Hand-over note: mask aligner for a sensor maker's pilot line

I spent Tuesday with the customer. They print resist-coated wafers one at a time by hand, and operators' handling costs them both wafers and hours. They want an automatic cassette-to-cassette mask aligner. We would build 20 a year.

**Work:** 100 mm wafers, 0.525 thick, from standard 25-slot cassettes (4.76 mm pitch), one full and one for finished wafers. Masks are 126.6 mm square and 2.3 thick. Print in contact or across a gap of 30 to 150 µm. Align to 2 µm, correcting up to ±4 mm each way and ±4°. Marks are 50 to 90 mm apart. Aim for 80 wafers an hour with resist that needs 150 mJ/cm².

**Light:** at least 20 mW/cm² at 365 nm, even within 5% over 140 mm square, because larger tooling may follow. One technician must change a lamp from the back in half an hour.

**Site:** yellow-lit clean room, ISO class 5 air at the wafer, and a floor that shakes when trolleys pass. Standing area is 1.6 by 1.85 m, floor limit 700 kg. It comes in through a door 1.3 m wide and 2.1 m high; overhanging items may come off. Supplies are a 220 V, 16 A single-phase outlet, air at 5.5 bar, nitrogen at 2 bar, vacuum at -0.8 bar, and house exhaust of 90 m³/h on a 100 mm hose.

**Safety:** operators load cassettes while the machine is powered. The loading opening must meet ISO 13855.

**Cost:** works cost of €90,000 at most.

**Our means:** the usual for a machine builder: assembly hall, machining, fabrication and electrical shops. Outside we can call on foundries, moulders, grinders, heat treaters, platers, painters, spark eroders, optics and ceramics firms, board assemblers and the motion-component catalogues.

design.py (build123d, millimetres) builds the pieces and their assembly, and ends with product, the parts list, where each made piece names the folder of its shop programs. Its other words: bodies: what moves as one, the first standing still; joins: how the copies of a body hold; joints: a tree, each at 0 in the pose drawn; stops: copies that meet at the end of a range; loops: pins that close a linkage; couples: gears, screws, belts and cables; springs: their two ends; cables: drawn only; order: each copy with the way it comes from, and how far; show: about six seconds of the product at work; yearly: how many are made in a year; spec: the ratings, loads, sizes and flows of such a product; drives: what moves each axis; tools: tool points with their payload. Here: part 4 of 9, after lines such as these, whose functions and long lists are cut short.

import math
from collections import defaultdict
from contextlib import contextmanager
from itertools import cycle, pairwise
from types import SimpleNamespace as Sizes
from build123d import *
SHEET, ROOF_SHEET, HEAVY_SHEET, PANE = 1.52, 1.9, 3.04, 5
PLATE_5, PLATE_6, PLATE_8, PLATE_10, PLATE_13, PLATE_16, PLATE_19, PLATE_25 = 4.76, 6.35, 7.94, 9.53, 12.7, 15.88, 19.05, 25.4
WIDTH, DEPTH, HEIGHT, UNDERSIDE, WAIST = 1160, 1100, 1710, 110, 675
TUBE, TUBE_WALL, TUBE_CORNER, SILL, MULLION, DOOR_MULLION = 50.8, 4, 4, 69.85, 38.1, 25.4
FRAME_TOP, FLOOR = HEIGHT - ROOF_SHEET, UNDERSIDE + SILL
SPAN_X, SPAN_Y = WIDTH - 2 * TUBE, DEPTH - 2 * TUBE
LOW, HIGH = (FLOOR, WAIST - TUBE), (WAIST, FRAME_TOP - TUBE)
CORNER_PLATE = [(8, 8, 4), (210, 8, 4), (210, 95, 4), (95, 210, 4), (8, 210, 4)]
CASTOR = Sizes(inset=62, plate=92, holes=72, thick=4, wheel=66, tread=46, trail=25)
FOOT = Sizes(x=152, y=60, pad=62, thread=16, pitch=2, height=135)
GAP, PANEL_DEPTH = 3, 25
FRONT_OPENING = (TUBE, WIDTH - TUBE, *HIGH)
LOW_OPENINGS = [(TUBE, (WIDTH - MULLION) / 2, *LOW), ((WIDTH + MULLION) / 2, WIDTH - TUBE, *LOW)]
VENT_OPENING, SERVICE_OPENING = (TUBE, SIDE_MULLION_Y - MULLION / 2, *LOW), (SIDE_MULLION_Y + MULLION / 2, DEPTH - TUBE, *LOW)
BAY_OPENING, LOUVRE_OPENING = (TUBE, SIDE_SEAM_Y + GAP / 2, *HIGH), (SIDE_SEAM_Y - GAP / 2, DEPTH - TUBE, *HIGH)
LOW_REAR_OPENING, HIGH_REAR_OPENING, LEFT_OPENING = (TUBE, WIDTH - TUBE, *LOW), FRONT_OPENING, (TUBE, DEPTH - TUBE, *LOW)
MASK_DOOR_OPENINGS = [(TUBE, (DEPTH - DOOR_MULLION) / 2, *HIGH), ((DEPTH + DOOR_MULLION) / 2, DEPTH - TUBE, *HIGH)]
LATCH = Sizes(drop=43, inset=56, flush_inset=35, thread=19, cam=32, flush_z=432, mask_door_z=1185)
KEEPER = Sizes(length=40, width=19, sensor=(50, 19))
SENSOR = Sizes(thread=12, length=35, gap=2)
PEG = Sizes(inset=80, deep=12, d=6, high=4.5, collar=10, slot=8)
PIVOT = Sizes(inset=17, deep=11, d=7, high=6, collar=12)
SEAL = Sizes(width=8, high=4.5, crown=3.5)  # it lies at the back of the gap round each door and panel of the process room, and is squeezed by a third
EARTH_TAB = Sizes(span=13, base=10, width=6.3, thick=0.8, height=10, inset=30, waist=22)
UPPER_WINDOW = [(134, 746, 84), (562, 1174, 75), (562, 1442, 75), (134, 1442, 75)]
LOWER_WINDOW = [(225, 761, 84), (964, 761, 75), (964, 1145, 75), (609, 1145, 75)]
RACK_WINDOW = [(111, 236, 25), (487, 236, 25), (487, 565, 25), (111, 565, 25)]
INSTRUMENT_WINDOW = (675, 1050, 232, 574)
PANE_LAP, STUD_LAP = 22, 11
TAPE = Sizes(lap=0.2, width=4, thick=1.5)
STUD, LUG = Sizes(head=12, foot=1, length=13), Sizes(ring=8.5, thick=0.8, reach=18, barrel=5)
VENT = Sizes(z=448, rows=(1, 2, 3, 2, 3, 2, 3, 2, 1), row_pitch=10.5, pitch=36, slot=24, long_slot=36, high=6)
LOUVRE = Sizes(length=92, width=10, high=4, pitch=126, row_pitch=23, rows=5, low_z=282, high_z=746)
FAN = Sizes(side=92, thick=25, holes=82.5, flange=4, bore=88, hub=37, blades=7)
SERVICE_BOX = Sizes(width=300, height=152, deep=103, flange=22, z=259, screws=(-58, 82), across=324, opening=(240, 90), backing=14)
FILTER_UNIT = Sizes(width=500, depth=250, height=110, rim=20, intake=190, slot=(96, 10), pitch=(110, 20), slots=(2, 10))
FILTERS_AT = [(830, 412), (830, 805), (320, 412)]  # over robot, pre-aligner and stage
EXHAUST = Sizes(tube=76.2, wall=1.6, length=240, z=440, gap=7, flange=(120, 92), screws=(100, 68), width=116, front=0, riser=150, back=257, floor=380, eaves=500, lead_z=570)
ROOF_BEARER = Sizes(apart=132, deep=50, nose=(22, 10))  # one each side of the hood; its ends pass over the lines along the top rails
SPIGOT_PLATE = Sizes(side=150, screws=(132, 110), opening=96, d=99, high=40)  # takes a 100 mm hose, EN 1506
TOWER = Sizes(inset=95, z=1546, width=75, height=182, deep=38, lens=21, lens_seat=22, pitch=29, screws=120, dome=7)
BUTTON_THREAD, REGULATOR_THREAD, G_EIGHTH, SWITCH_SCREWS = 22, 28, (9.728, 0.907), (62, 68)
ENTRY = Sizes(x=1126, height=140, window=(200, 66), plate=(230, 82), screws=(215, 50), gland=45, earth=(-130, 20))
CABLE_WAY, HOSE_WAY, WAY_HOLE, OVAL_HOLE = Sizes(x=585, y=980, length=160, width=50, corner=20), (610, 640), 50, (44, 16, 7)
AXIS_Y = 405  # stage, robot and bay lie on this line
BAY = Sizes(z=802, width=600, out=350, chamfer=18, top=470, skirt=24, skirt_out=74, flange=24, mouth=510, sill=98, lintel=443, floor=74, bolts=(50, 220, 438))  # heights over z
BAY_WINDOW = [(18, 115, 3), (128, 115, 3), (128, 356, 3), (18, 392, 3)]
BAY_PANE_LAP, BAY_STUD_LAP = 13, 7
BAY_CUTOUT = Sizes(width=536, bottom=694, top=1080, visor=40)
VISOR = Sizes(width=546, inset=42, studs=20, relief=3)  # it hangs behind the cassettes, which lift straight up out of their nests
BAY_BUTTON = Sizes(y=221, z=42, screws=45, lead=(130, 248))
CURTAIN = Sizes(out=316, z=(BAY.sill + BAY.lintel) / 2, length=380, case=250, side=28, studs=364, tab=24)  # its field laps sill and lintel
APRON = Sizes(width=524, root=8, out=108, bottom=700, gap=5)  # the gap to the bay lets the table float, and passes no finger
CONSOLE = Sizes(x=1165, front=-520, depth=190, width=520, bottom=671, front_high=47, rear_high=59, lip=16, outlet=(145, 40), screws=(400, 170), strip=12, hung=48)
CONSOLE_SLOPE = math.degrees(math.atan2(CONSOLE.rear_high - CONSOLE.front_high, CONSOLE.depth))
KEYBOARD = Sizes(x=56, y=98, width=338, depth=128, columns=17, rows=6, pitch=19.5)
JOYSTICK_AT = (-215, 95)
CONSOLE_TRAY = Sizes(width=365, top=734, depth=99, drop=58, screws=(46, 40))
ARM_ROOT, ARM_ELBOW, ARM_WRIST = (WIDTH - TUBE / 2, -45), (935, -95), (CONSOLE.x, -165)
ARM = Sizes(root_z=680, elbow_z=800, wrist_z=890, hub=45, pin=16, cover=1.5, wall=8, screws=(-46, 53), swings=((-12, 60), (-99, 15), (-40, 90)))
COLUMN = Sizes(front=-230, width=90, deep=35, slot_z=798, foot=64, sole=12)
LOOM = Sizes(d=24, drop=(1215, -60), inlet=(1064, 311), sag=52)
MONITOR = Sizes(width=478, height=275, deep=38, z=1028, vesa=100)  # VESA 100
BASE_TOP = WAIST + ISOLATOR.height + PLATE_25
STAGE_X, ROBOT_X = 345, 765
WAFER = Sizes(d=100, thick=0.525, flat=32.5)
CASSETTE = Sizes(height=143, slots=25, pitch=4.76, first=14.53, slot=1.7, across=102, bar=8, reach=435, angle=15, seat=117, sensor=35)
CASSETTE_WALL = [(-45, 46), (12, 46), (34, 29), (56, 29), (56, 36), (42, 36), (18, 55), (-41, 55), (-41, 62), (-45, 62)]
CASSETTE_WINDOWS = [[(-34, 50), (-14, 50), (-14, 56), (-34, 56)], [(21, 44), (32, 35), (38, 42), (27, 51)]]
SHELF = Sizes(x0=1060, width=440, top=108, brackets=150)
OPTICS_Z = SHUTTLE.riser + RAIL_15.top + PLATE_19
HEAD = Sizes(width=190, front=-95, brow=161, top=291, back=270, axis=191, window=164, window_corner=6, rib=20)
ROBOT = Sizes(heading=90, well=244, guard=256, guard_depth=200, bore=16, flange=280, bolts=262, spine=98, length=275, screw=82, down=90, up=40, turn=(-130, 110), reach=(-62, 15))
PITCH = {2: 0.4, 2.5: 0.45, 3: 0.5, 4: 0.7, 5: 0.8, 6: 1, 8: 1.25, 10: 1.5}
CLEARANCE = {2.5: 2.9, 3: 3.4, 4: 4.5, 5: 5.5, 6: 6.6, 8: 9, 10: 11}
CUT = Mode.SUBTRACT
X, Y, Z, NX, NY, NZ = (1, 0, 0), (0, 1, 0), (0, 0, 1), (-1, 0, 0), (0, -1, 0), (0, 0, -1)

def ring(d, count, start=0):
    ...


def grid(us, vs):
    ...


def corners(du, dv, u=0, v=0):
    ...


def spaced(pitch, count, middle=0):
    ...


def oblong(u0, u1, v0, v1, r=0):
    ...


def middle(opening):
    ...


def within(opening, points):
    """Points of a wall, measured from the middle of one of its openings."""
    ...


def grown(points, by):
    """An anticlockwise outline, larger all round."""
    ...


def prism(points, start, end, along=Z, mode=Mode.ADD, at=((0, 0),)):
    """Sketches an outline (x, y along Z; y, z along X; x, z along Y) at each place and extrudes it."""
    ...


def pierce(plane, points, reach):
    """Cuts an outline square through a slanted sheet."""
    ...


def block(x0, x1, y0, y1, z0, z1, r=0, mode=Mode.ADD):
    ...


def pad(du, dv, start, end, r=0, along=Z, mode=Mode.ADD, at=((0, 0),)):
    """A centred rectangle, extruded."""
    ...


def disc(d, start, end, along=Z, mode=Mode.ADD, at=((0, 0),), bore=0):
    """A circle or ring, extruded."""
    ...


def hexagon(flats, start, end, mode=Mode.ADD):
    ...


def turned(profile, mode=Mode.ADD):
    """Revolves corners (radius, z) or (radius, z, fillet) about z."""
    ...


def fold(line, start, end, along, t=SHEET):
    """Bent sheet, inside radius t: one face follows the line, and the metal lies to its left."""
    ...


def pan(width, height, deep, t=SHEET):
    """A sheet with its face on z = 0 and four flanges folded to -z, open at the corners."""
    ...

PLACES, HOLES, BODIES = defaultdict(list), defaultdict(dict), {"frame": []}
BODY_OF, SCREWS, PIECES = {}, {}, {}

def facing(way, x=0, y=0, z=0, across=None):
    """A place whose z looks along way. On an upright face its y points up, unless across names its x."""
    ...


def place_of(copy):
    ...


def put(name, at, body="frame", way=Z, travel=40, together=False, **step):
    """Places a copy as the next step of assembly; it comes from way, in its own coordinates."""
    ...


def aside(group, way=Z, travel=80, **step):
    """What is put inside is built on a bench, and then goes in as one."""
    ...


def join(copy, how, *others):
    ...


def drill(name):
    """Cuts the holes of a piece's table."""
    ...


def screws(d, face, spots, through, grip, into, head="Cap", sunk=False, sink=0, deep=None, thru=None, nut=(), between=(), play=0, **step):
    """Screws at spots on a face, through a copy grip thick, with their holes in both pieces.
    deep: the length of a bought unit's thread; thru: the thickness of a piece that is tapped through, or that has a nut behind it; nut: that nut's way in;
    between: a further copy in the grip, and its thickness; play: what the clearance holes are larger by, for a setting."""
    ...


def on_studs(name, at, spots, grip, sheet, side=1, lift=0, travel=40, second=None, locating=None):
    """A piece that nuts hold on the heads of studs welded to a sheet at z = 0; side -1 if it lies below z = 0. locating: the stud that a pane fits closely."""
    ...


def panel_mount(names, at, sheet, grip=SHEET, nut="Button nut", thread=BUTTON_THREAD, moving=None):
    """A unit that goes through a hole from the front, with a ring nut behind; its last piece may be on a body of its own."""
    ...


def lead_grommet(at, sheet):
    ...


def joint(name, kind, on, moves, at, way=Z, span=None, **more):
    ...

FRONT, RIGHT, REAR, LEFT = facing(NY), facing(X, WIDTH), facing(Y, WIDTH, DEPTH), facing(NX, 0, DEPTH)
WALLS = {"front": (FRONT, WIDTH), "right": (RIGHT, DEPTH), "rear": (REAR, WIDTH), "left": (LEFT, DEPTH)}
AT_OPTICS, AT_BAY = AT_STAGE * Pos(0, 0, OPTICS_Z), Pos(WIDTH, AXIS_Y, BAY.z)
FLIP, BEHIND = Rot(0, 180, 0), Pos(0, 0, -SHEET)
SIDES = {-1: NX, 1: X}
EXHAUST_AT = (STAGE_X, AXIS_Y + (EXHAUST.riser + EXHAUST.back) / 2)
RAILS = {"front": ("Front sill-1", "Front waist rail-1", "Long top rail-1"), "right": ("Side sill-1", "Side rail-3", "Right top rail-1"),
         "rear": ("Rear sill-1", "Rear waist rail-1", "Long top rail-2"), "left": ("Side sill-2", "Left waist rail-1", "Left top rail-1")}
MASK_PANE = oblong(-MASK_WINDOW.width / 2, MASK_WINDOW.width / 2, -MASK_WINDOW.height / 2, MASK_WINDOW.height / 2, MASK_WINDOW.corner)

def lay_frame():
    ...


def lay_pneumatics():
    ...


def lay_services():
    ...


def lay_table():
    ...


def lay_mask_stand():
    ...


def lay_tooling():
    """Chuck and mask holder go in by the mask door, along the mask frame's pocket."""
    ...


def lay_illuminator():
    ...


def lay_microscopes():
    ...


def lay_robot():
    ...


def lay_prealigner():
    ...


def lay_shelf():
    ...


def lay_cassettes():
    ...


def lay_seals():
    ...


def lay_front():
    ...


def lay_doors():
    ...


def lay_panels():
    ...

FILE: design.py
def lay_roof():
    at = Pos(WIDTH / 2, DEPTH / 2, HEIGHT)
    with aside("roof", path=[[0, 0, 1], [0, HEAD.back - EXHAUST.length - EXHAUST.back - 5, 0], [0, 0, 400]]):  # lowered forward of its place, and slid back over the exhaust tube
        roof = put("Roof", at)
        for y in spaced(ROOF_BEARER.apart, 2, EXHAUST_AT[1]):
            join(put("Roof bearer", facing(NY, WIDTH / 2, y, FRAME_TOP), way=NY, travel=20), "weld", roof)  # stitch welded
        walls = [join(put(name, AT_OPTICS, way=way, travel=150), "weld", roof) for name, way in (("Exhaust hood", NZ), ("Exhaust hood back", NZ))]
        join(walls[0], "weld", walls[1])
        for side in SIDES:
            join(put("Exhaust hood side", AT_OPTICS * facing(X, side * (EXHAUST.width + SHEET) / 2 - SHEET / 2), way=(0, 0, side)), "weld", roof, *walls)
        lead_grommet(AT_OPTICS * facing(Y, 0, EXHAUST.back, EXHAUST.lead_z), walls[1])
        for spot in FILTERS_AT:
            unit = put("Fan filter unit", Pos(*spot, FRAME_TOP), path=[[0, 0, -5], [math.copysign(600, spot[0] - WIDTH / 2), 0, 0]])
            screws(4, place_of(unit) * Pos(0, 0, ROOF_SHEET), corners(FILTER_UNIT.width - 2 * FILTER_UNIT.rim, FILTER_UNIT.depth - 2 * FILTER_UNIT.rim), roof, ROOF_SHEET, unit, "Button", deep=10)
    face = Pos(*EXHAUST_AT, HEIGHT)
    with aside("exhaust spigot"):  # the fan stands last, so that lamp house and hood draw air in at every gap
        plate = put("Spigot plate", face)
        join(put("Exhaust spigot", face * Pos(0, 0, PLATE_5 + SPIGOT_PLATE.high)), "weld", plate)
        screws(4, face * FLIP * Pos(0, 0, FAN.flange), corners(FAN.holes, FAN.holes), put("Fan", face * FLIP), FAN.flange, plate, "Button", thru=PLATE_5)
    screws(3, face * Pos(0, 0, PLATE_5), corners(*SPIGOT_PLATE.screws), plate, PLATE_5, roof, "Button", thru=ROOF_SHEET)
    for wall, (face, length) in WALLS.items():
        screws(4, face * facing(Y, length / 2, HEIGHT, -TUBE / 2), grid(spaced(length / 2, 2), [0]), roof, ROOF_SHEET, RAILS[wall][2], "Button", thru=TUBE_WALL)


def lay_console():
    def toward(a, b, z):
        return Pos(*a, z) * Rot(0, 0, math.degrees(math.atan2(b[1] - a[1], b[0] - a[0])))

    bracket = put("Arm bracket", Pos(*ARM_ROOT, ARM.root_z), way=NY)
    screws(8, FRONT * Pos(ARM_ROOT[0], ARM.root_z, ARM.wall), grid([0], ARM.screws), bracket, ARM.wall + TUBE_WALL, "Arm backing-1", thru=PLATE_13, between=("Right post-1", TUBE_WALL))
    lower = put("Lower link", toward(ARM_ROOT, ARM_ELBOW, ARM.root_z), "console shoulder", travel=60)
    put("Link cover", place_of(lower), BODY_OF[lower], together=True)
    links = [bracket, lower, put("Upper link", toward(ARM_ELBOW, ARM_WRIST, ARM.elbow_z), "console elbow", travel=60), put("Monitor column", Pos(*ARM_WRIST, ARM.wrist_z), "console", travel=60)]
    for on, moves, span in zip(links, links[1:], ARM.swings):
        joint(BODY_OF[moves], "hinge", BODY_OF[on], BODY_OF[moves], place_of(moves), Z, span, holds_by=[on, moves])
    back = facing(NY, CONSOLE.x, COLUMN.front, MONITOR.z)
    monitor = put("Monitor", back, "console")
    put("Monitor screen", back, "console", together=True)
    screws(4, back * Pos(0, 0, -4) * FLIP, corners(MONITOR.vesa, MONITOR.vesa), links[-1], 4, monitor, "Button", deep=8)
    at = Pos(CONSOLE.x, CONSOLE.front, CONSOLE.bottom)
    desk = at * Pos(0, 0, CONSOLE.front_high) * Rot(CONSOLE_SLOPE, 0, 0)
    with aside("console", NY, 120):
        shell = put("Console shell", at, "console")
        for side in SIDES:
            join(put("Console end", at * facing(X, side * (CONSOLE.width - SHEET) / 2 - SHEET / 2), "console", (0, 0, side)), "weld", shell)
        strips = {side: join(put("Console strip", at * Pos(0, (CONSOLE.depth + side * CONSOLE.screws[1]) / 2, SHEET), "console", path=[[0, -20 * side, 0], [0, 0, -20]]), "weld", shell) for side in SIDES}
        tray = put("Console tray", Pos(CONSOLE.x, CONSOLE.front + CONSOLE.depth, CONSOLE_TRAY.top), "console", Y)
        screws(4, at * facing(NY, 0, CONSOLE.depth - SHEET, CONSOLE.hung), grid(spaced(80, 5), [0]), shell, SHEET, tray, "Button", thru=PLATE_5, path=[[0, -40, 0], [0, 0, -60]])
        on_studs("Keyboard", desk * Pos(KEYBOARD.x, KEYBOARD.y, -SHEET), corners(KEYBOARD.width + 14, KEYBOARD.depth - 30), 3, shell, -1, travel=15)
        panel_mount(["Joystick"], desk * Pos(*JOYSTICK_AT), shell)
        floor = put("Console floor", at * Pos(0, CONSOLE.depth / 2, 0), "console", NZ)
        for strip in strips.values():
            screws(3, place_of(strip) * Pos(0, 0, -2 * SHEET) * FLIP, grid(spaced(CONSOLE.screws[0], 2), [0]), floor, 2 * SHEET, strip, "Button", thru=HEAVY_SHEET, between=(shell, SHEET))
        join(put("Oval grommet", at * Pos(*CONSOLE.outlet), "console", NZ, 15), "snap", floor)
    screws(5, Pos(CONSOLE.x, COLUMN.front - COLUMN.foot / 2, CONSOLE_TRAY.top), corners(*CONSOLE_TRAY.screws), tray, PLATE_5, links[-1], thru=COLUMN.sole)


for lay in (lay_frame, lay_pneumatics, lay_services, lay_table, lay_mask_stand, lay_illuminator, lay_microscopes, lay_robot, lay_prealigner, lay_shelf, lay_tooling,
            lay_seals, lay_front, lay_doors, lay_panels, lay_roof, lay_console, lay_cassettes):
    lay()

# ---------------------------------------------------------------- pieces

CREAM, BLACK, YELLOW = "#e8e6d8 paint", "black anodised aluminium", "#cdb400 clear plastic"
FRAME_STEEL, PANEL_STEEL, BRIGHT_SHEET = ("mild steel S235", CREAM), ("steel DC01", CREAM), ("stainless steel 304", "stainless steel")
BLACK_ALLOY, CLEAR_ALLOY = ("aluminium 6061-T6", BLACK), ("aluminium 6061-T6", "anodised aluminium")
BLACK_SHEET, CLEAR_SHEET = ("aluminium 5052-H32", BLACK), ("aluminium 5052-H32", "anodised aluminium")
STAINLESS, ACRYLIC = ("stainless steel 303", "stainless steel"), ("acrylic", YELLOW)


def thread(d, pitch, start, end, male=True):
    start, end = ([0, 0, p] if isinstance(p, (int, float)) else list(p) for p in (start, end))
    return {"male": male, "d": d, "pitch": pitch, "from": start, "to": end}


def tapped(name):
    return [thread(h.d, h.pitch, h.at, h.end, False) for h in HOLES[name].values() if h.kind == "tapped"]


def piece(name, entry):
    def enter(make):
        PIECES[name], make.name = {key: value for key, value in entry.items() if value}, name
        return make
    return enter


def made(name, material, finish, **more):
    return piece(name, {"folder": name.lower().replace(" ", "_"), "material": material, "finish": finish, **more})


def bought(name, what, material=None, finish=None, grams=None, threads=(), **more):
    return piece(name, {"bought": what, "material": material, "finish": finish, "grams": grams, "threads": [*threads, *tapped(name)], **more})


# Frame

def box_tube(width, height, start, end, along=Z, at=((0, 0),)):
    pad(width, height, start, end, TUBE_CORNER, along, at=at)
    pad(width - 2 * TUBE_WALL, height - 2 * TUBE_WALL, start, end, 0, along, CUT, at)


def rail_tube(length, height=TUBE):
    box_tube(TUBE, height, -length / 2, length / 2, X, [(0, height / 2)])


@made("Left post", *FRAME_STEEL)
def make_left_post():
    with BuildPart() as part:
        box_tube(TUBE, TUBE, 0, FRAME_TOP - UNDERSIDE)
        drill("Left post")
    return part.part


@made("Right post", *FRAME_STEEL)
def make_right_post():
    with BuildPart() as part:
        box_tube(TUBE, TUBE, 0, FRAME_TOP - UNDERSIDE)
        drill("Right post")
    return part.part


@made("Rear post", *FRAME_STEEL)
def make_rear_post():
    with BuildPart() as part:
        box_tube(TUBE, TUBE, 0, FRAME_TOP - UNDERSIDE)
    return part.part


@made("Front sill", *FRAME_STEEL)
def make_front_sill():
    with BuildPart() as part:
        rail_tube(SPAN_X, SILL)
        drill("Front sill")
    return part.part


@made("Rear sill", *FRAME_STEEL)
def make_rear_sill():
    with BuildPart() as part:
        rail_tube(SPAN_X, SILL)
    return part.part


@made("Side sill", *FRAME_STEEL)
def make_side_sill():
    with BuildPart() as part:
        rail_tube(SPAN_Y, SILL)
    return part.part


@made("Front waist rail", *FRAME_STEEL)
def make_front_waist_rail():
    with BuildPart() as part:
        rail_tube(SPAN_X)
        drill("Front waist rail")
    return part.part


@made("Rear waist rail", *FRAME_STEEL)
def make_rear_waist_rail():
    with BuildPart() as part:
        rail_tube(SPAN_X)
    return part.part


@made("Left waist rail", *FRAME_STEEL)
def make_left_waist_rail():
    with BuildPart() as part:
        rail_tube(SPAN_Y)
        drill("Left waist rail")
    return part.part


@made("Side rail", *FRAME_STEEL)
def make_side_rail():
    with BuildPart() as part:
        rail_tube(SPAN_Y)
    return part.part


@made("Long top rail", *FRAME_STEEL)
def make_long_top_rail():
    with BuildPart() as part:
        rail_tube(SPAN_X)
        drill("Long top rail")
    return part.part


@made("Left top rail", *FRAME_STEEL)
def make_left_top_rail():
    with BuildPart() as part:
        rail_tube(SPAN_Y)
        drill("Left top rail")
    return part.part


@made("Right top rail", *FRAME_STEEL)
def make_right_top_rail():
    with BuildPart() as part:
        rail_tube(SPAN_Y)
        drill("Right top rail")
    return part.part


@made("Front mullion", *FRAME_STEEL)
def make_front_mullion():
    with BuildPart() as part:
        box_tube(MULLION, TUBE, 0, LOW[1] - LOW[0])
        drill("Front mullion")
    return part.part


@made("Right mullion", *FRAME_STEEL)
def make_right_mullion():
    with BuildPart() as part:
        box_tube(MULLION, TUBE, 0, LOW[1] - LOW[0])
        drill("Right mullion")
    return part.part


@made("Door mullion", *FRAME_STEEL)
def make_door_mullion():
    with BuildPart() as part:
        box_tube(DOOR_MULLION, TUBE, 0, HIGH[1] - HIGH[0])
    return part.part


@made("Floor plate", *FRAME_STEEL)
def make_floor_plate():
    with BuildPart() as part:
        pad(SPAN_X, SPAN_Y, 0, PLATE_5)
        disc(WAY_HOLE, 0, PLATE_5, mode=CUT, at=[(LOOM.inlet[0] - WIDTH / 2, LOOM.inlet[1] - DEPTH / 2)])  # the console's loom comes in here
        drill("Floor plate")
    return part.part


@made("Deck plate", *FRAME_STEEL)
def make_deck_plate():
    with BuildPart() as part:
        pad(SPAN_X, SPAN_Y, 0, PLATE_5)
        disc(ROBOT.guard, 0, PLATE_5, mode=CUT, at=[(ROBOT_X - WIDTH / 2, AXIS_Y - DEPTH / 2)])
        pad(CABLE_WAY.length, CABLE_WAY.width, 0, PLATE_5, CABLE_WAY.corner, mode=CUT, at=[(CABLE_WAY.x - WIDTH / 2, CABLE_WAY.y - DEPTH / 2)])
        disc(WAY_HOLE, 0, PLATE_5, mode=CUT, at=[(HOSE_WAY[0] - WIDTH / 2, HOSE_WAY[1] - DEPTH / 2)])
        drill("Deck plate")
    return part.part


@made("Robot well", *PANEL_STEEL)
def make_robot_well():
    with BuildPart() as part:
        disc(ROBOT.guard + 2 * SHEET, -ROBOT.guard_depth, 0, bore=ROBOT.guard)  # guards the robot's lift
    return part.part


@made("Corner plate", "mild steel S235", "black paint")
def make_corner_plate():
    with BuildPart() as part:
        prism(CORNER_PLATE, 0, PLATE_16)
        drill("Corner plate")
    return part.part


@made("Arm backing", *FRAME_STEEL)
def make_arm_backing():
    with BuildPart() as part:
        block(-18, 18, ARM.screws[0] - 15, ARM.screws[1] + 15, -PLATE_13, 0, 4)  # inside the post, for the console arm's screws
        drill("Arm backing")
    return part.part


@made("Latch keeper", *FRAME_STEEL)
def make_latch_keeper():
    with BuildPart() as part:
        block(-KEEPER.length / 2, KEEPER.length / 2, -KEEPER.width, 0, -HEAVY_SHEET, 0)
    return part.part


@made("Door keeper", *FRAME_STEEL)
def make_door_keeper():
    with BuildPart() as part:
        u, (along, out) = KEEPER.length / 2, KEEPER.sensor
        prism([(-u, 0), (-u, -KEEPER.width, 2), (along - 22, -KEEPER.width, 3), (along - 11, -out - 12, 5), (along + 12, -out - 12, 8), (along + 12, 0)], -HEAVY_SHEET, 0)
        drill("Door keeper")
    return part.part


@bought("Door sensor", "fail-safe inductive sensor M12 x 35 with lock nut, 4 mm, 24 V 0.5 W", "brass", "nickel", 30, [thread(SENSOR.thread, 1, -SENSOR.length, -1)])
def make_door_sensor():
    with BuildPart() as part:
        seat = SHEET + SENSOR.gap - PANEL_DEPTH
        disc(SENSOR.thread, -SENSOR.length, -1)
        disc(SENSOR.thread - 2, -1, 0)
        hexagon(17, seat, seat + 4)
    return part.part


@made("Service bracket", *FRAME_STEEL)
def make_service_bracket():
    with BuildPart() as part:
        u, sole = (SERVICE_OPENING[1] - SERVICE_OPENING[0]) / 2, FLOOR - SERVICE_BOX.z
        block(-u, u, sole, sole + ENTRY.height, 0, PLATE_5)
        pad(*ENTRY.window, 0, PLATE_5, 8, mode=CUT)
        drill("Service bracket")
    return part.part


@made("Panel peg", *FRAME_STEEL)
def make_panel_peg():
    with BuildPart() as part:
        disc(PEG.collar, 0, GAP)
        disc(PEG.d, GAP, GAP + PEG.high)
        chamfer(part.edges().group_by(Axis.Z)[-1], 0.8)
    return part.part


CASTOR_UNIT = "low swivel castor, nylon wheel 66 x 46, 300 kg"


@bought("Castor fork", CASTOR_UNIT, "steel", CREAM, 800)
def make_castor_fork():
    with BuildPart() as part:
        axle, cheek = CASTOR.wheel / 2 + 2 - (UNDERSIDE - PLATE_16), CASTOR.tread / 2 + 1
        pad(CASTOR.plate, CASTOR.plate, -CASTOR.thick, 0, 8)
        turned([(0, -20), (33, -20), (33, -13, 3), (29, -12), (33, -11, 3), (33, -CASTOR.thick), (0, -CASTOR.thick)])  # swivel races
        prism([(20, -20), (-38, -20, 5), (-44, axle + CASTOR.wheel / 2), (-41, axle + CASTOR.wheel / 2), (-36, -24), (20, -24)], -cheek - 4, cheek + 4, X)  # hood
        prism([(14, -24), (14, -34, 4), (46, -48), (47, -45), (18, -32), (18, -24)], -14, 14, X)  # brake pedal
        for x in (-cheek - 4, cheek):
            prism([(20, -20), (-34, -20), (-CASTOR.trail - 20, axle - 12, 10), (-CASTOR.trail + 14, axle - 12, 10), (20, -34, 10)], x, x + 4, X)
        disc(12, -cheek - 6, cheek + 6, X, at=[(-CASTOR.trail, axle)])
        drill("Castor fork")
    return part.part


@bought("Castor wheel", CASTOR_UNIT, "PA6", "black plastic", 190)
def make_castor_wheel():
    with BuildPart() as part:
        disc(CASTOR.wheel, -CASTOR.tread / 2, CASTOR.tread / 2, X, at=[(-CASTOR.trail, CASTOR.wheel / 2 + 2 - (UNDERSIDE - PLATE_16))], bore=12)
        fillet(part.edges().filter_by(GeomType.CIRCLE).group_by(SortBy.RADIUS)[-1], 6)
    return part.part


@bought("Levelling foot", "levelling foot M16 x 100, steel pad 62", "steel", "chrome", 480, [thread(FOOT.thread, FOOT.pitch, 42, FOOT.height)])
def make_levelling_foot():
    with BuildPart() as part:
        turned([(0, 0), (FOOT.pad / 2, 0), (FOOT.pad / 2, 11, 3), (13, 18), (11, 26), (FOOT.thread / 2, 26), (FOOT.thread / 2, FOOT.height), (0, FOOT.height)])
        hexagon(22, 26, 42)
    return part.part


# Panels and doors

def panel_blank(opening):
    pan(opening[1] - opening[0] - 2 * GAP, opening[3] - opening[2] - 2 * GAP, PANEL_DEPTH)  # its corners are welded shut before coating; here they stay open


def lift_off_panel(opening):
    """A panel that stands on two pegs."""
    panel_blank(opening)
    sole = GAP - (opening[3] - opening[2]) / 2
    pad(PEG.slot, PEG.d + 0.3, sole, sole + SHEET, (PEG.d + 0.3) / 2, Y, CUT, grid(spaced(opening[1] - opening[0] - 2 * PEG.inset, 2), [-PEG.deep]))


def round_vent(v):
    with BuildSketch() as slots:
        for count, row in zip(VENT.rows, spaced(VENT.row_pitch, len(VENT.rows))):
            length = VENT.long_slot if count == 2 and abs(row) < 2 * VENT.row_pitch else VENT.slot
            with Locations(*grid(spaced(length + VENT.pitch - VENT.slot, count), [v + row])):
                SlotOverall(length, VENT.high)
    extrude(slots.sketch, amount=-SHEET, mode=CUT)


def louvres(columns, v):
    """Punched louvres that open downward."""
    u, w, h = LOUVRE.length / 2, LOUVRE.width / 2, LOUVRE.high
    with BuildPart(mode=Mode.PRIVATE) as hood:
        prism([(-w, 0), (w, 0), (-w, h)], -u, u, X)
        prism([(-u, 0), (u, 0), (u - h, h), (h - u, h)], -w, w, Y, Mode.INTERSECT)
    with Locations(*grid(spaced(LOUVRE.pitch, columns), spaced(LOUVRE.row_pitch, LOUVRE.rows, v))):
        add(hood.part)
        add(BEHIND * hood.part, mode=CUT)


@made("Front panel", *PANEL_STEEL)
def make_front_panel():
    with BuildPart() as part:
        panel_blank(FRONT_OPENING)
        for window in (UPPER_WINDOW, LOWER_WINDOW):
            prism(within(FRONT_OPENING, window), -SHEET, 0, mode=CUT)
        drill("Front panel")
    return part.part


@made("Vent panel", *PANEL_STEEL)
def make_vent_panel():
    with BuildPart() as part:
        lift_off_panel(VENT_OPENING)
        round_vent(VENT.z - middle(VENT_OPENING)[1])
        louvres(4, LOUVRE.low_z - middle(VENT_OPENING)[1])
        drill("Vent panel")
    return part.part


@made("Service panel", *PANEL_STEEL)
def make_service_panel():
    with BuildPart() as part:
        lift_off_panel(SERVICE_OPENING)
        round_vent(VENT.z - middle(SERVICE_OPENING)[1])
        pad(*SERVICE_BOX.opening, -SHEET, 0, 10, mode=CUT, at=[(0, SERVICE_BOX.z - middle(SERVICE_OPENING)[1])])  # the supply lines come in here
        drill("Service panel")
    return part.part


@made("Bay panel", *PANEL_STEEL)
def make_bay_panel():
    with BuildPart() as part:
        lift_off_panel(BAY_OPENING)
        prism(within(BAY_OPENING, oblong(*spaced(BAY_CUTOUT.width, 2, AXIS_Y), BAY_CUTOUT.bottom, BAY_CUTOUT.top, 5)), -SHEET, 0, mode=CUT)
        drill("Bay panel")
    return part.part


@made("Louvre panel", *PANEL_STEEL)
def make_louvre_panel():
    with BuildPart() as part:
        lift_off_panel(LOUVRE_OPENING)
        louvres(2, LOUVRE.high_z - middle(LOUVRE_OPENING)[1])
        drill("Louvre panel")
    return part.part


@made("Rear lower panel", *PANEL_STEEL)
def make_rear_lower_panel():
    with BuildPart() as part:
        lift_off_panel(LOW_REAR_OPENING)
        louvres(6, LOUVRE.low_z - middle(LOW_REAR_OPENING)[1])
        drill("Rear lower panel")
    return part.part


@made("Rear upper panel", *PANEL_STEEL)
def make_rear_upper_panel():
    with BuildPart() as part:
        lift_off_panel(HIGH_REAR_OPENING)
        drill("Rear upper panel")
    return part.part


@made("Left panel", *PANEL_STEEL)
def make_left_panel():
    with BuildPart() as part:
        lift_off_panel(LEFT_OPENING)
        louvres(6, LOUVRE.low_z - middle(LEFT_OPENING)[1])
        drill("Left panel")
    return part.part


@made("Rack door", *PANEL_STEEL)
def make_rack_door():
    with BuildPart() as part:
        panel_blank(LOW_OPENINGS[0])
        prism(within(LOW_OPENINGS[0], RACK_WINDOW), -SHEET, 0, mode=CUT)
        drill("Rack door")
    return part.part


@made("Instrument door", *PANEL_STEEL)
def make_instrument_door():
    with BuildPart() as part:
        (u0, v0), (u1, v1) = within(LOW_OPENINGS[1], [INSTRUMENT_WINDOW[::2], INSTRUMENT_WINDOW[1::2]])
        bend, land, rim = 2 * SHEET, 10, 20
        panel_blank(LOW_OPENINGS[1])
        block(u0 - bend, u1 + bend, v0 - bend, v1 + bend, -SHEET, 0, mode=CUT)
        for low, high, start, end, along in ((u0, u1, v0, v1, Y), (v0, v1, u0 + rim, u1 - rim, X)):  # the opening's rim, folded in
            fold([(low, -rim), (low, 0), (low - land, 0)], start, end, along)
            fold([(high + land, 0), (high, 0), (high, -rim)], start, end, along)
        drill("Instrument door")
    return part.part


@made("Rear mask door", *PANEL_STEEL)
def make_rear_mask_door():
    with BuildPart() as part:
        panel_blank(MASK_DOOR_OPENINGS[0])
        prism(MASK_PANE, -SHEET, 0, mode=CUT)
        drill("Rear mask door")
    return part.part


@made("Front mask door", *PANEL_STEEL)
def make_front_mask_door():
    with BuildPart() as part:
        panel_blank(MASK_DOOR_OPENINGS[1])
        prism(MASK_PANE, -SHEET, 0, mode=CUT)
        drill("Front mask door")
    return part.part


@made("Roof", *PANEL_STEEL)
def make_roof():
    with BuildPart() as part:
        pad(WIDTH, DEPTH, -ROOF_SHEET, 0, TUBE_CORNER)
        for x, y in FILTERS_AT:  # intakes
            rows = [spaced(pitch, count, middle) for pitch, count, middle in zip(FILTER_UNIT.pitch, FILTER_UNIT.slots, (x - WIDTH / 2, y - DEPTH / 2))]
            pad(*FILTER_UNIT.slot, -ROOF_SHEET, 0, 2, mode=CUT, at=grid(*rows))
        pad(SPIGOT_PLATE.opening, SPIGOT_PLATE.opening, -ROOF_SHEET, 0, 3, mode=CUT, at=[(EXHAUST_AT[0] - WIDTH / 2, EXHAUST_AT[1] - DEPTH / 2)])  # for the exhaust fan
        drill("Roof")
    return part.part


@made("Roof bearer", *FRAME_STEEL)
def make_roof_bearer():
    with BuildPart() as part:
        u, (run, tip) = SPAN_X / 2 - GAP, ROOF_BEARER.nose
        half = [(u - run - ROOF_BEARER.deep + tip, -ROOF_BEARER.deep, 10), (u - run, -tip, 10), (u, -tip, 2), (u, 0)]
        prism(half + [(-p[0], *p[1:]) for p in half[::-1]], -PLATE_5 / 2, PLATE_5 / 2)
    return part.part


HOOD_TOP = FRAME_TOP - BASE_TOP - OPTICS_Z


@made("Exhaust hood", *PANEL_STEEL)
def make_exhaust_hood():
    with BuildPart() as part:
        fold([(EXHAUST.riser, HOOD_TOP), (EXHAUST.riser, EXHAUST.eaves), (EXHAUST.front, EXHAUST.eaves), (EXHAUST.front, EXHAUST.floor + SHEET)], -EXHAUST.width / 2, EXHAUST.width / 2, X)
    return part.part

@made("Exhaust hood back", *PANEL_STEEL)
def make_exhaust_hood_back():
    with BuildPart() as part:
        fold([(EXHAUST.front, EXHAUST.floor), (EXHAUST.back, EXHAUST.floor), (EXHAUST.back, HOOD_TOP)], -EXHAUST.width / 2, EXHAUST.width / 2, X)
        disc(EXHAUST.tube + 2 * EXHAUST.gap, EXHAUST.back - SHEET, EXHAUST.back, Y, CUT, [(0, EXHAUST.z)])
        drill("Exhaust hood back")
    return part.part


@made("Exhaust hood side", *PANEL_STEEL)
def make_exhaust_hood_side():
    with BuildPart() as part:
        prism([(EXHAUST.front, EXHAUST.floor), (EXHAUST.back, EXHAUST.floor, 2 * SHEET), (EXHAUST.back, HOOD_TOP), (EXHAUST.riser, HOOD_TOP),
               (EXHAUST.riser, EXHAUST.eaves, SHEET), (EXHAUST.front, EXHAUST.eaves, 2 * SHEET)], 0, SHEET)
    return part.part


@made("Spigot plate", *FRAME_STEEL)
def make_spigot_plate():
    with BuildPart() as part:
        pad(SPIGOT_PLATE.side, SPIGOT_PLATE.side, 0, PLATE_5, 6)
        disc(FAN.bore, 0, PLATE_5, mode=CUT)
        drill("Spigot plate")
    return part.part


@made("Exhaust spigot", *PANEL_STEEL)
def make_exhaust_spigot():
    with BuildPart() as part:
        disc(SPIGOT_PLATE.d, -SPIGOT_PLATE.high, 0, bore=SPIGOT_PLATE.d - 2 * SHEET)
    return part.part


@made("Service box", *PANEL_STEEL)
def make_service_box():
    with BuildPart() as part:
        u, v, out, tip = SERVICE_BOX.width / 2, SERVICE_BOX.height / 2, SERVICE_BOX.deep, SERVICE_BOX.width / 2 + SERVICE_BOX.flange
        fold([(tip, SHEET), (u, SHEET), (u, out), (-u, out), (-u, SHEET), (-tip, SHEET)], -v, v - 2 * SHEET, Y)
        fold([(v + SERVICE_BOX.flange, SHEET), (v, SHEET), (v, out), (0, out)], 2 * SHEET - u, u - 2 * SHEET, X)
        for side in SIDES:  # the side flanges run up beside the top one
            block(*sorted((side * (u + 3 * SHEET), side * tip)), v - 2 * SHEET, v + SERVICE_BOX.flange, 0, SHEET)
        drill("Service box")
    return part.part


@made("Service backing", *FRAME_STEEL)
def make_service_backing():
    with BuildPart() as part:
        u, (low, high), half = SERVICE_BOX.across / 2, SERVICE_BOX.screws, SERVICE_BOX.backing / 2
        leg = [(u - half, high - half, 4), (u - half, low - half, 2), (u + half, low - half, 2), (u + half, high + half, 2)]
        prism(leg + [(-x, y, r) for x, y, r in leg[::-1]], -HEAVY_SHEET, 0)  # takes the service box's screws
        drill("Service backing")
    return part.part


@made("Upper pane", *ACRYLIC)
def make_upper_pane():
    with BuildPart() as part:
        prism(grown(within(FRONT_OPENING, UPPER_WINDOW), PANE_LAP), -PANE, 0)
        drill("Upper pane")
    return part.part


@made("Lower pane", *ACRYLIC)
def make_lower_pane():
    with BuildPart() as part:
        prism(grown(within(FRONT_OPENING, LOWER_WINDOW), PANE_LAP), -PANE, 0)
        drill("Lower pane")
    return part.part


@made("Rack pane", *ACRYLIC)
def make_rack_pane():
    with BuildPart() as part:
        prism(grown(within(LOW_OPENINGS[0], RACK_WINDOW), PANE_LAP), -PANE, 0)
        drill("Rack pane")
    return part.part


@made("Mask door pane", *ACRYLIC)
def make_mask_door_pane():
    with BuildPart() as part:
        prism(grown(MASK_PANE, PANE_LAP), -PANE, 0)
        drill("Mask door pane")
    return part.part


def foam_tape(window):
    prism(grown(window, TAPE.lap + TAPE.width), -TAPE.thick, 0)
    prism(grown(window, TAPE.lap), -TAPE.thick, 0, mode=CUT)


@bought("Upper pane tape", "self-adhesive foam tape 4 x 1.5, 1.7 m", "foam", "black rubber", 1.5)
def make_upper_pane_tape():
    with BuildPart() as part:
        foam_tape(within(FRONT_OPENING, UPPER_WINDOW))
    return part.part


@bought("Lower pane tape", "self-adhesive foam tape 4 x 1.5, 1.8 m", "foam", "black rubber", 1.6)
def make_lower_pane_tape():
    with BuildPart() as part:
        foam_tape(within(FRONT_OPENING, LOWER_WINDOW))
    return part.part


@bought("Rack pane tape", "self-adhesive foam tape 4 x 1.5, 1.4 m", "foam", "black rubber", 1.2)
def make_rack_pane_tape():
    with BuildPart() as part:
        foam_tape(within(LOW_OPENINGS[0], RACK_WINDOW))
    return part.part


@bought("Mask door pane tape", "self-adhesive foam tape 4 x 1.5, 1.9 m", "foam", "black rubber", 1.7)
def make_mask_door_pane_tape():
    with BuildPart() as part:
        foam_tape(MASK_PANE)
    return part.part


WING_LATCH, FLUSH_LATCH = "quarter-turn latch with wing knob, M19, grip settable 26 to 30", "flush swing-handle latch 22 x 106, M19, grip settable 26 to 30"
LATCH_BARREL, SPINDLE, CAM = 18, (-37, -23), Sizes(width=16, thick=4, nut=3, ramp=(5, 1.5))
BARREL_THREAD, SPINDLE_THREAD = thread(LATCH.thread, 1, -LATCH_BARREL, -0.5), thread(6, 1, *SPINDLE)


def latch_barrel():
    disc(LATCH.thread, -LATCH_BARREL, 0)
    disc(10.1, -LATCH_BARREL, 4, mode=CUT)


def latch_spindle():
    disc(10, SPINDLE[1], 4)
    disc(6, *SPINDLE)


def wing_knob():
    disc(24, 4, 10)
    prism([(11, 4), (11, 16, 4), (-26, 24, 4), (-30, 10, 3), (-14, 4)], -5, 5, X)
    latch_spindle()


@bought("Wing latch", WING_LATCH, "zinc", "black paint", 30, [BARREL_THREAD])
def make_wing_latch():
    with BuildPart() as part:
        disc(28, 0, 4)
        latch_barrel()
    return part.part


@bought("Wing latch handle", WING_LATCH, "zinc", "black paint", 40, [SPINDLE_THREAD])
def make_wing_latch_handle():
    with BuildPart() as part:
        wing_knob()
    return part.part


@bought("Panel latch", "key-locking quarter-turn latch with wing knob, M19, grip settable 26 to 30", "zinc", "black paint", 70, [BARREL_THREAD, SPINDLE_THREAD])
def make_panel_latch():
    with BuildPart() as part:
        disc(28, 0, 4)
        disc(LATCH.thread, -LATCH_BARREL, 0)
        wing_knob()
        pad(1.5, 7, 10, 25, mode=CUT)  # keyway
    return part.part


@bought("Flush latch", FLUSH_LATCH, "zinc", "black paint", 70, [BARREL_THREAD])
def make_flush_latch():
    with BuildPart() as part:
        block(-11, 11, -86, 20, 0, 2, 2)
        latch_barrel()
    return part.part


@bought("Flush latch handle", FLUSH_LATCH, "zinc", "black paint", 50, [SPINDLE_THREAD])
def make_flush_latch_handle():
    with BuildPart() as part:
        block(-8, 8, -80, 14, 2, 5, 2)
        latch_spindle()
    return part.part


@bought("Latch nut", "thin nut M19 x 1 of a quarter-turn latch", "steel", "zinc steel", 8, [thread(LATCH.thread, 1, 0, 5, False)])
def make_latch_nut():
    with BuildPart() as part:
        hexagon(24, 0, 5)
        disc(LATCH.thread, 0, 5, mode=CUT)
    return part.part


@bought("Latch cam", "cam 32 of a quarter-turn latch, with its two lock nuts", "steel", "zinc steel", 20, [thread(6, 1, -CAM.thick - CAM.nut, CAM.nut, False)])
def make_latch_cam():
    with BuildPart() as part:
        u, (run, drop) = CAM.width / 2, CAM.ramp
        block(-u, u, -u, LATCH.cam, -CAM.thick, 0, 5)
        for side in SIDES:  # ramps that lead it onto the keeper
            prism([(side * (u - run), 0), (side * u, 0), (side * u, -drop)], u, LATCH.cam, Y, CUT)
        hexagon(10, -CAM.thick - CAM.nut, CAM.nut)  # cam and nuts as one, without the spindle's flats
        disc(6, -CAM.thick - CAM.nut, CAM.nut, mode=CUT)
    return part.part


@made("Pivot bush", "brass C360", "brass")
def make_pivot_bush():
    with BuildPart() as part:
        disc(PIVOT.collar, 0, GAP)
        disc(PIVOT.d, GAP, GAP + PIVOT.high)
        disc(CLEARANCE[4], 0, GAP + PIVOT.high, mode=CUT)
    return part.part


def seal_strip(length):
    u = SEAL.width / 2
    prism([(-u, 0), (u, 0), (u, SEAL.high, SEAL.crown), (-u, SEAL.high, SEAL.crown)], -length / 2, length / 2, X)


SEAL_STRIP = "self-adhesive EPDM foam strip with slip coat, D section 8 x 4.5"


@bought("Long seal", SEAL_STRIP + ", 1.06 m", "foam", "black rubber", 5)
def make_long_seal():
    with BuildPart() as part:
        seal_strip(SPAN_X)
    return part.part


@bought("Side seal", SEAL_STRIP + ", 1 m", "foam", "black rubber", 4.7)
def make_side_seal():
    with BuildPart() as part:
        seal_strip(SPAN_Y)
    return part.part


@bought("Door seal", SEAL_STRIP + ", 0.49 m", "foam", "black rubber", 2.3)
def make_door_seal():
    with BuildPart() as part:
        seal_strip((SPAN_Y - DOOR_MULLION) / 2)
    return part.part


@bought("Upright seal", SEAL_STRIP + ", 0.97 m", "foam", "black rubber", 4.6)
def make_upright_seal():
    with BuildPart() as part:
        seal_strip(HIGH[1] - HIGH[0] - 2 * SEAL.high)
    return part.part


@bought("Nylon spacer", "nylon spacer 4.3 x 12 x 3", "PA6", "white plastic", 0.3)
def make_nylon_spacer():
    with BuildPart() as part:
        disc(12, 0, GAP, bore=4.3)
    return part.part


@bought("Earth tab", "double earthing tab 6.3 x 0.8 for projection welding, steel", "mild steel S235", "bright steel", 1)
def make_earth_tab():
    with BuildPart() as part:
        v = EARTH_TAB.span / 2
        fold([(-v, EARTH_TAB.height), (-v, 0), (v, 0), (v, EARTH_TAB.height)], -EARTH_TAB.width / 2, EARTH_TAB.width / 2, X, EARTH_TAB.thick)
        pad(EARTH_TAB.base, EARTH_TAB.span - 4 * EARTH_TAB.thick, 0, EARTH_TAB.thick)
    return part.part


@bought("Weld stud", "projection weld screw M4 x 12, head 12 x 1, steel 4.8, unplated", "mild steel S235", "bright steel", 2, [thread(4, PITCH[4], STUD.foot + 1, STUD.length)])
def make_weld_stud():
    with BuildPart() as part:
        disc(STUD.head, 0, STUD.foot)
        disc(4, STUD.foot, STUD.length)
        chamfer(part.edges().group_by(Axis.Z)[-1], 0.4)
    return part.part


@bought("Flange nut", "flange nut M4, DIN 6923", "steel", "zinc steel", 1.2, [thread(4, PITCH[4], 0, 4.5, False)])
def make_flange_nut():
    with BuildPart() as part:
        disc(10, 0, 1)
        hexagon(7, 1, 4.5)
        disc(4, 0, 4.5, mode=CUT)
    return part.part


@bought("Fan", "axial fan 92 x 92 x 25, 24 V 3 W, 87 m3/h", "PBT", "black plastic", 85)
def make_fan():
    with BuildPart() as part:
        pad(FAN.side, FAN.side, 0, FAN.flange, 3)
        disc(FAN.side - 1, 0, FAN.thick)
        disc(FAN.bore, 0, FAN.thick, mode=CUT)
        pad(FAN.bore + 2, 4, 0, 3)
        pad(4, FAN.bore + 2, 0, 3)
        disc(FAN.hub, 0, FAN.thick - 2)
        with Locations((0, 0, 13)), PolarLocations(29, FAN.blades):
            Box(26, 20, 1.2, rotation=(45, 0, 0))
        drill("Fan")
    return part.part


@bought("Fan filter unit", "fan filter unit 500 x 250 x 110, H14, 230 V 35 W", "aluminium", "aluminium", 4200)
def make_fan_filter_unit():
    with BuildPart() as part:
        pad(FILTER_UNIT.width, FILTER_UNIT.depth, -FILTER_UNIT.height, 0, 3)
        disc(FILTER_UNIT.intake, -30, 0, mode=CUT)
        pad(FILTER_UNIT.width - 2 * FILTER_UNIT.rim, FILTER_UNIT.depth - 2 * FILTER_UNIT.rim, -FILTER_UNIT.height, 5 - FILTER_UNIT.height, mode=CUT)
        drill("Fan filter unit")
    return part.part


# Cassette bay

BAY_FLAT, BAY_MITRE = BAY.out - BAY.chamfer, SHEET * math.sqrt(2)


@made("Bay wall", *PANEL_STEEL)
def make_bay_wall():
    with BuildPart() as part:
        v, facet, eaves = BAY.width / 2, BAY.chamfer * math.sqrt(2), BAY.top - BAY.chamfer - BAY_MITRE
        half = [(0, BAY.flange - v), (0, -v), (BAY_FLAT, -v), (BAY.out, BAY.chamfer - v)]
        fold(half + [(x, -y) for x, y in half[::-1]], -BAY.skirt, BAY.top - SHEET, Z)
        prism([(BAY.skirt_out, -BAY.skirt), (BAY.out, -BAY.skirt), (BAY.out, 0), (BAY.skirt_out + BAY.skirt, 0)], -v, v, Y, CUT)
        block(BAY.out - 4, BAY.out, BAY.chamfer - v - 1, v - BAY.chamfer + 1, eaves, BAY.top, mode=CUT)
        for side in SIDES:
            along = Vector(1, -side, 0).normalized()
            pierce(Plane((BAY_FLAT, side * v, 0), along, along.cross(Vector(Z))), [(-1, BAY.top - SHEET), (facet - 1.5, eaves), (facet + 3, eaves), (facet + 3, BAY.top), (-1, BAY.top)], 4)
        prism(BAY_WINDOW, -v, v, Y, CUT)
        prism(oblong(-BAY.mouth / 2, BAY.mouth / 2, BAY.sill, BAY.lintel, 3), BAY.out - SHEET, BAY.out, X, CUT)
        drill("Bay wall")
    return part.part


@made("Bay roof", *PANEL_STEEL)
def make_bay_roof():
    with BuildPart() as part:
        v, slope = BAY.width / 2, BAY.chamfer * math.sqrt(2)
        fold([(BAY.out + 1, -BAY.chamfer - 1), (BAY_FLAT, 0), (0, 0)], -v, v, Y)
        for side in SIDES:
            pierce(Plane((BAY_FLAT, 0, 0), (1, 0, -1), (1, 0, 1)), [(1.5, side * v), (slope + 1.5, side * v), (slope + 1.5, side * (v - BAY.chamfer))], 3)
    return part.part


@made("Bay floor", *PANEL_STEEL)
def make_bay_floor():
    with BuildPart() as part:
        v, out, cut = BAY.width / 2 - SHEET, BAY.out - SHEET, BAY.chamfer + BAY_MITRE - 2 * SHEET
        notch, reach = SHELF.width / 2 + APRON.gap, APRON.out + APRON.gap  # it closes the bay round the cassette shelf
        half = [(reach, -notch, 3), (2 * SHEET, -notch), (2 * SHEET, -v), (out - cut, -v, 2), (out, cut - v, 2)]
        prism(half + [(p[0], -p[1], *p[2:]) for p in half[::-1]], -SHEET, 0)
        drill("Bay floor")
    return part.part


@made("Bay edge plate", *FRAME_STEEL)
def make_bay_edge_plate():
    with BuildPart() as part:
        lower = [(14, -BAY.skirt), (BAY.skirt_out, -BAY.skirt), (BAY.skirt_out + BAY.skirt, 0), (BAY_FLAT - 7, 0)]
        prism(lower + [(x, z + 28) for x, z in lower[::-1]], -HEAVY_SHEET / 2, HEAVY_SHEET / 2)
        drill("Bay edge plate")
    return part.part


@made("Button plate", *FRAME_STEEL)
def make_button_plate():
    with BuildPart() as part:
        pad(BAY_BUTTON.screws + 12, BAY_BUTTON.screws + 12, -HEAVY_SHEET, 0, 3)
        disc(BUTTON_THREAD + 0.3, -HEAVY_SHEET, 0, mode=CUT)
        drill("Button plate")
    return part.part


@made("Bay pane", *ACRYLIC)
def make_bay_pane():
    with BuildPart() as part:
        prism(grown(BAY_WINDOW, BAY_PANE_LAP), -PANE, 0)
        drill("Bay pane")
    return part.part


@made("Port pane", *ACRYLIC)
def make_port_pane():
    with BuildPart() as part:
        u, back, hem = VISOR.width / 2, -VISOR.inset - PANE, -BAY_CUTOUT.visor
        fold([(VISOR.studs + STUD_LAP, 0), (0, 0), (0, -VISOR.inset), (hem, -VISOR.inset)], -u, u, X, PANE)
        block(-u, u, hem, -PANE, back, 0, mode=CUT)
        block(2 * PANE - u, u - 2 * PANE, hem, -PANE, back, -VISOR.inset)
        fold([(-u, 0), (-u, back), (u, back), (u, 0)], hem, -PANE - VISOR.relief, Y, PANE)  # its ends return to the panel
        for x in (-u, u - PANE):
            block(x, x + PANE, hem, -1, back + 2 * PANE + VISOR.relief, 0)
        drill("Port pane")
    return part.part


CURTAIN_UNIT = "safety light curtain bar, 14 mm beams, field 380 high from end to end, side brackets, 24 V 3 W"


def curtain_case(mode=Mode.ADD):
    half = [(CURTAIN.side / 2, 0), (CURTAIN.side / 2, CURTAIN.side), (5, CURTAIN.side), (5, CURTAIN.side - 2), (CURTAIN.side / 2 - 2, CURTAIN.side - 2), (CURTAIN.side / 2 - 2, 2)]
    prism(half + [(-x, z) for x, z in half[::-1]], -CURTAIN.case / 2, CURTAIN.case / 2, Y, mode)


@bought("Light curtain", CURTAIN_UNIT, "PC", "black plastic", 180)
def make_light_curtain():
    with BuildPart() as part:
        pad(CURTAIN.side, CURTAIN.length, 0, CURTAIN.side)
        pad(CURTAIN.tab + 14, 14, 0, 3, 4, at=grid([-CURTAIN.tab / 2], spaced(CURTAIN.studs, 2)))
        curtain_case(CUT)
        drill("Light curtain")
    return part.part


@bought("Light curtain case", CURTAIN_UNIT, "aluminium", "#f2b705 paint", 125)
def make_light_curtain_case():
    with BuildPart() as part:
        curtain_case()
    return part.part


APRON_SHOULDER = BAY.z + BAY.floor - SHEET - APRON.gap - APRON.bottom


@made("Apron", *BRIGHT_SHEET)
def make_apron():
    with BuildPart() as part:
        fold([(APRON.root, 0), (APRON.out, APRON.out - APRON.root), (APRON.out, BASE_TOP + SHELF.top - APRON.bottom)], -APRON.width / 2, APRON.width / 2, Y)
        for side in SIDES:  # its corners pass under the bay's floor
            block(APRON.out - SHEET, APRON.out, *sorted((side * SHELF.width / 2, side * APRON.width / 2)), APRON_SHOULDER, BAY.top, mode=CUT)
        drill("Apron")
    return part.part


@made("Apron cheek", *BRIGHT_SHEET)
def make_apron_cheek():
    with BuildPart() as part:
        rise = APRON.out - APRON.root - 4
        prism([(-10, BAY_MITRE), (APRON.root, BAY_MITRE), (APRON.root + rise, rise + BAY_MITRE), (APRON.out - SHEET, rise + 8), (APRON.out - SHEET, APRON_SHOULDER), (-10, APRON_SHOULDER)], 0, SHEET)
    return part.part


@made("Cassette shelf", *BLACK_ALLOY)
def make_cassette_shelf():
    with BuildPart() as part:
        block(SHELF.x0 - WIDTH, APRON.out - SHEET, -SHELF.width / 2, SHELF.width / 2, -PLATE_13, 0, 5)
        drill("Cassette shelf")
    return part.part


@made("Shelf bracket", *BLACK_ALLOY)
def make_shelf_bracket():
    with BuildPart() as part:
        top = SHELF.top - PLATE_13
        prism([(-105, 0), (0, 0), (160, top - 25), (160, top), (-18, top), (-50, 30, 10), (-105, 30)], -PLATE_19 / 2, PLATE_19 / 2, Y)
        drill("Shelf bracket")
    return part.part


@made("Cassette nest", "acetal (POM)", "black plastic")
def make_cassette_nest():
    with BuildPart() as part:
        play, rim = 0.3, 10
        block(-40, 62, -66, 66, SHELF.top - CASSETTE.seat, rim, 4)
        prism([(-50, -55 - play), (56 + play, -55 - play, 6), (56 + play, 55 + play, 6), (-50, 55 + play)], 0, rim, mode=CUT)
        pad(10, 40, 0, 5, 3, at=grid(spaced(CASSETTE.bar + 10 + play, 2), [0]))  # the cassette's cross bar drops between these
        drill("Cassette nest")
    return part.part


@bought("Cassette", "wafer cassette 100 mm, 25 slots at 4.76, SEMI E1", "PP", "#2f6fd0 plastic", 190, prop=True)
def make_cassette():
    with BuildPart() as part:
        for side in SIDES:
            prism([(x, side * y) for x, y in CASSETTE_WALL], 0, CASSETTE.height)
        with BuildPart(mode=Mode.PRIVATE) as slot:
            disc(CASSETTE.across, -CASSETTE.slot / 2, CASSETTE.slot / 2)
            block(-50, 0, -CASSETTE.across / 2, CASSETTE.across / 2, -CASSETTE.slot / 2, CASSETTE.slot / 2)
        with Locations(*[(0, 0, CASSETTE.first + k * CASSETTE.pitch) for k in range(CASSETTE.slots)]):
            add(slot.part, mode=CUT)
        for side, window in grid(SIDES, CASSETTE_WINDOWS):  # the slots open to the outside here
            prism([(x, side * y) for x, y in window], CASSETTE.first - 4, CASSETTE.height - CASSETTE.first + 4, mode=CUT)
        pad(CASSETTE.bar, CASSETTE.across, 0, 6)
        prism([(-45, -50), (16, -50), (38, -32), (38, 32), (16, 50), (-45, 50)], CASSETTE.height - 4, CASSETTE.height)
    return part.part


@bought("Wafer", "silicon wafer 100 x 0.525, SEMI M1", "silicon", "#5a6270 plastic", 9.6, prop=True)
def make_wafer():
    with BuildPart() as part:
        disc(WAFER.d, 0, WAFER.thick)
        block(-WAFER.d, -math.sqrt(WAFER.d ** 2 - WAFER.flat ** 2) / 2, -WAFER.flat, WAFER.flat, 0, WAFER.thick, mode=CUT)
    return part.part


# Controls and instruments

TOWER_UNIT, MAIN_SWITCH = "wall-mounted LED signal tower, red amber green, 24 V 3 W", "rotary main switch 2-pole 25 A 400 V, lockable"
STOP_UNIT, LOAD_BUTTON = "emergency stop switch with yellow collar 48, 22 mm, twist release, 2 NC", "lit push button 22 mm, amber, 24 V, 1 NO"
BUTTON_BARREL = thread(BUTTON_THREAD, 1.5, -13, -0.5)


def tower_section(start, end):
    u, r = TOWER.width / 2, TOWER.deep - 8
    prism([(-u, 0), (u, 0), (u, TOWER.deep, r), (-u, TOWER.deep, r)], start, end, Y)


def tower_lens(v=0, mode=Mode.ADD):
    with BuildPart(mode=Mode.PRIVATE) as lens:
        tower_section(v - TOWER.lens / 2, v + TOWER.lens / 2)
        pad(TOWER.width, TOWER.height, 0, TOWER.lens_seat, mode=CUT)
    add(lens.part, mode=mode)


def button_barrel():
    disc(BUTTON_THREAD, -13, 0)
    pad(14, 14, -32, -13)


def stepper_case(side, length, pilot, bore):
    pad(side, side, -length, 0)
    prism(ring(1.78 * side, 4), -length, 0, mode=Mode.INTERSECT)
    disc(pilot, 0, 2)
    disc(bore + 0.1, -15, 2, mode=CUT)


@bought("Signal tower", TOWER_UNIT, "PC", "#d4d3cd plastic", 220)
def make_signal_tower():
    with BuildPart() as part:
        tower_section(-TOWER.height / 2, TOWER.height / 2)
        pad(TOWER.width + 2, TOWER.height, 0, TOWER.deep, 22, mode=Mode.INTERSECT)
        end = [(TOWER.height / 2, 0), (TOWER.height / 2, TOWER.deep / 3, 60), (TOWER.height / 2 - TOWER.dome, TOWER.deep + 1, 8)]
        prism(end + [(-p[0], *p[1:]) for p in end[::-1]], -TOWER.width, TOWER.width, X, Mode.INTERSECT)
        for v in spaced(TOWER.pitch, 3, 3):
            tower_lens(v, CUT)
        disc(11, -6, 0)  # cable bush
        drill("Signal tower")
    return part.part


@bought("Red lens", TOWER_UNIT, "PC", "#b8231b plastic", 15)
def make_red_lens():
    with BuildPart() as part:
        tower_lens()
    return part.part


@bought("Amber lens", TOWER_UNIT, "PC", "#ffc21a plastic", 15)
def make_amber_lens():
    with BuildPart() as part:
        tower_lens()
    return part.part


@bought("Green lens", TOWER_UNIT, "PC", "#1d7350 plastic", 15)
def make_green_lens():
    with BuildPart() as part:
        tower_lens()
    return part.part


@bought("Main switch", MAIN_SWITCH, "PA6", "#45484d plastic", 220)
def make_main_switch():
    with BuildPart() as part:
        pad(78, 86, 0, 12, 7)
        fillet(part.edges().group_by(Axis.Z)[-1], 2)
        turned([(0, 12), (34, 12), (30, 18, 2), (0, 18)])
        disc(7, 11, 12, mode=CUT, at=corners(*SWITCH_SCREWS), bore=5)  # caps over its four fixings
        disc(7, 10, 14, at=[(0, 36), (-35, 0)])  # the marks for on and off
        disc(50, -50, 0)
        disc(10.1, -10, 18, mode=CUT)
        drill("Main switch")
    return part.part
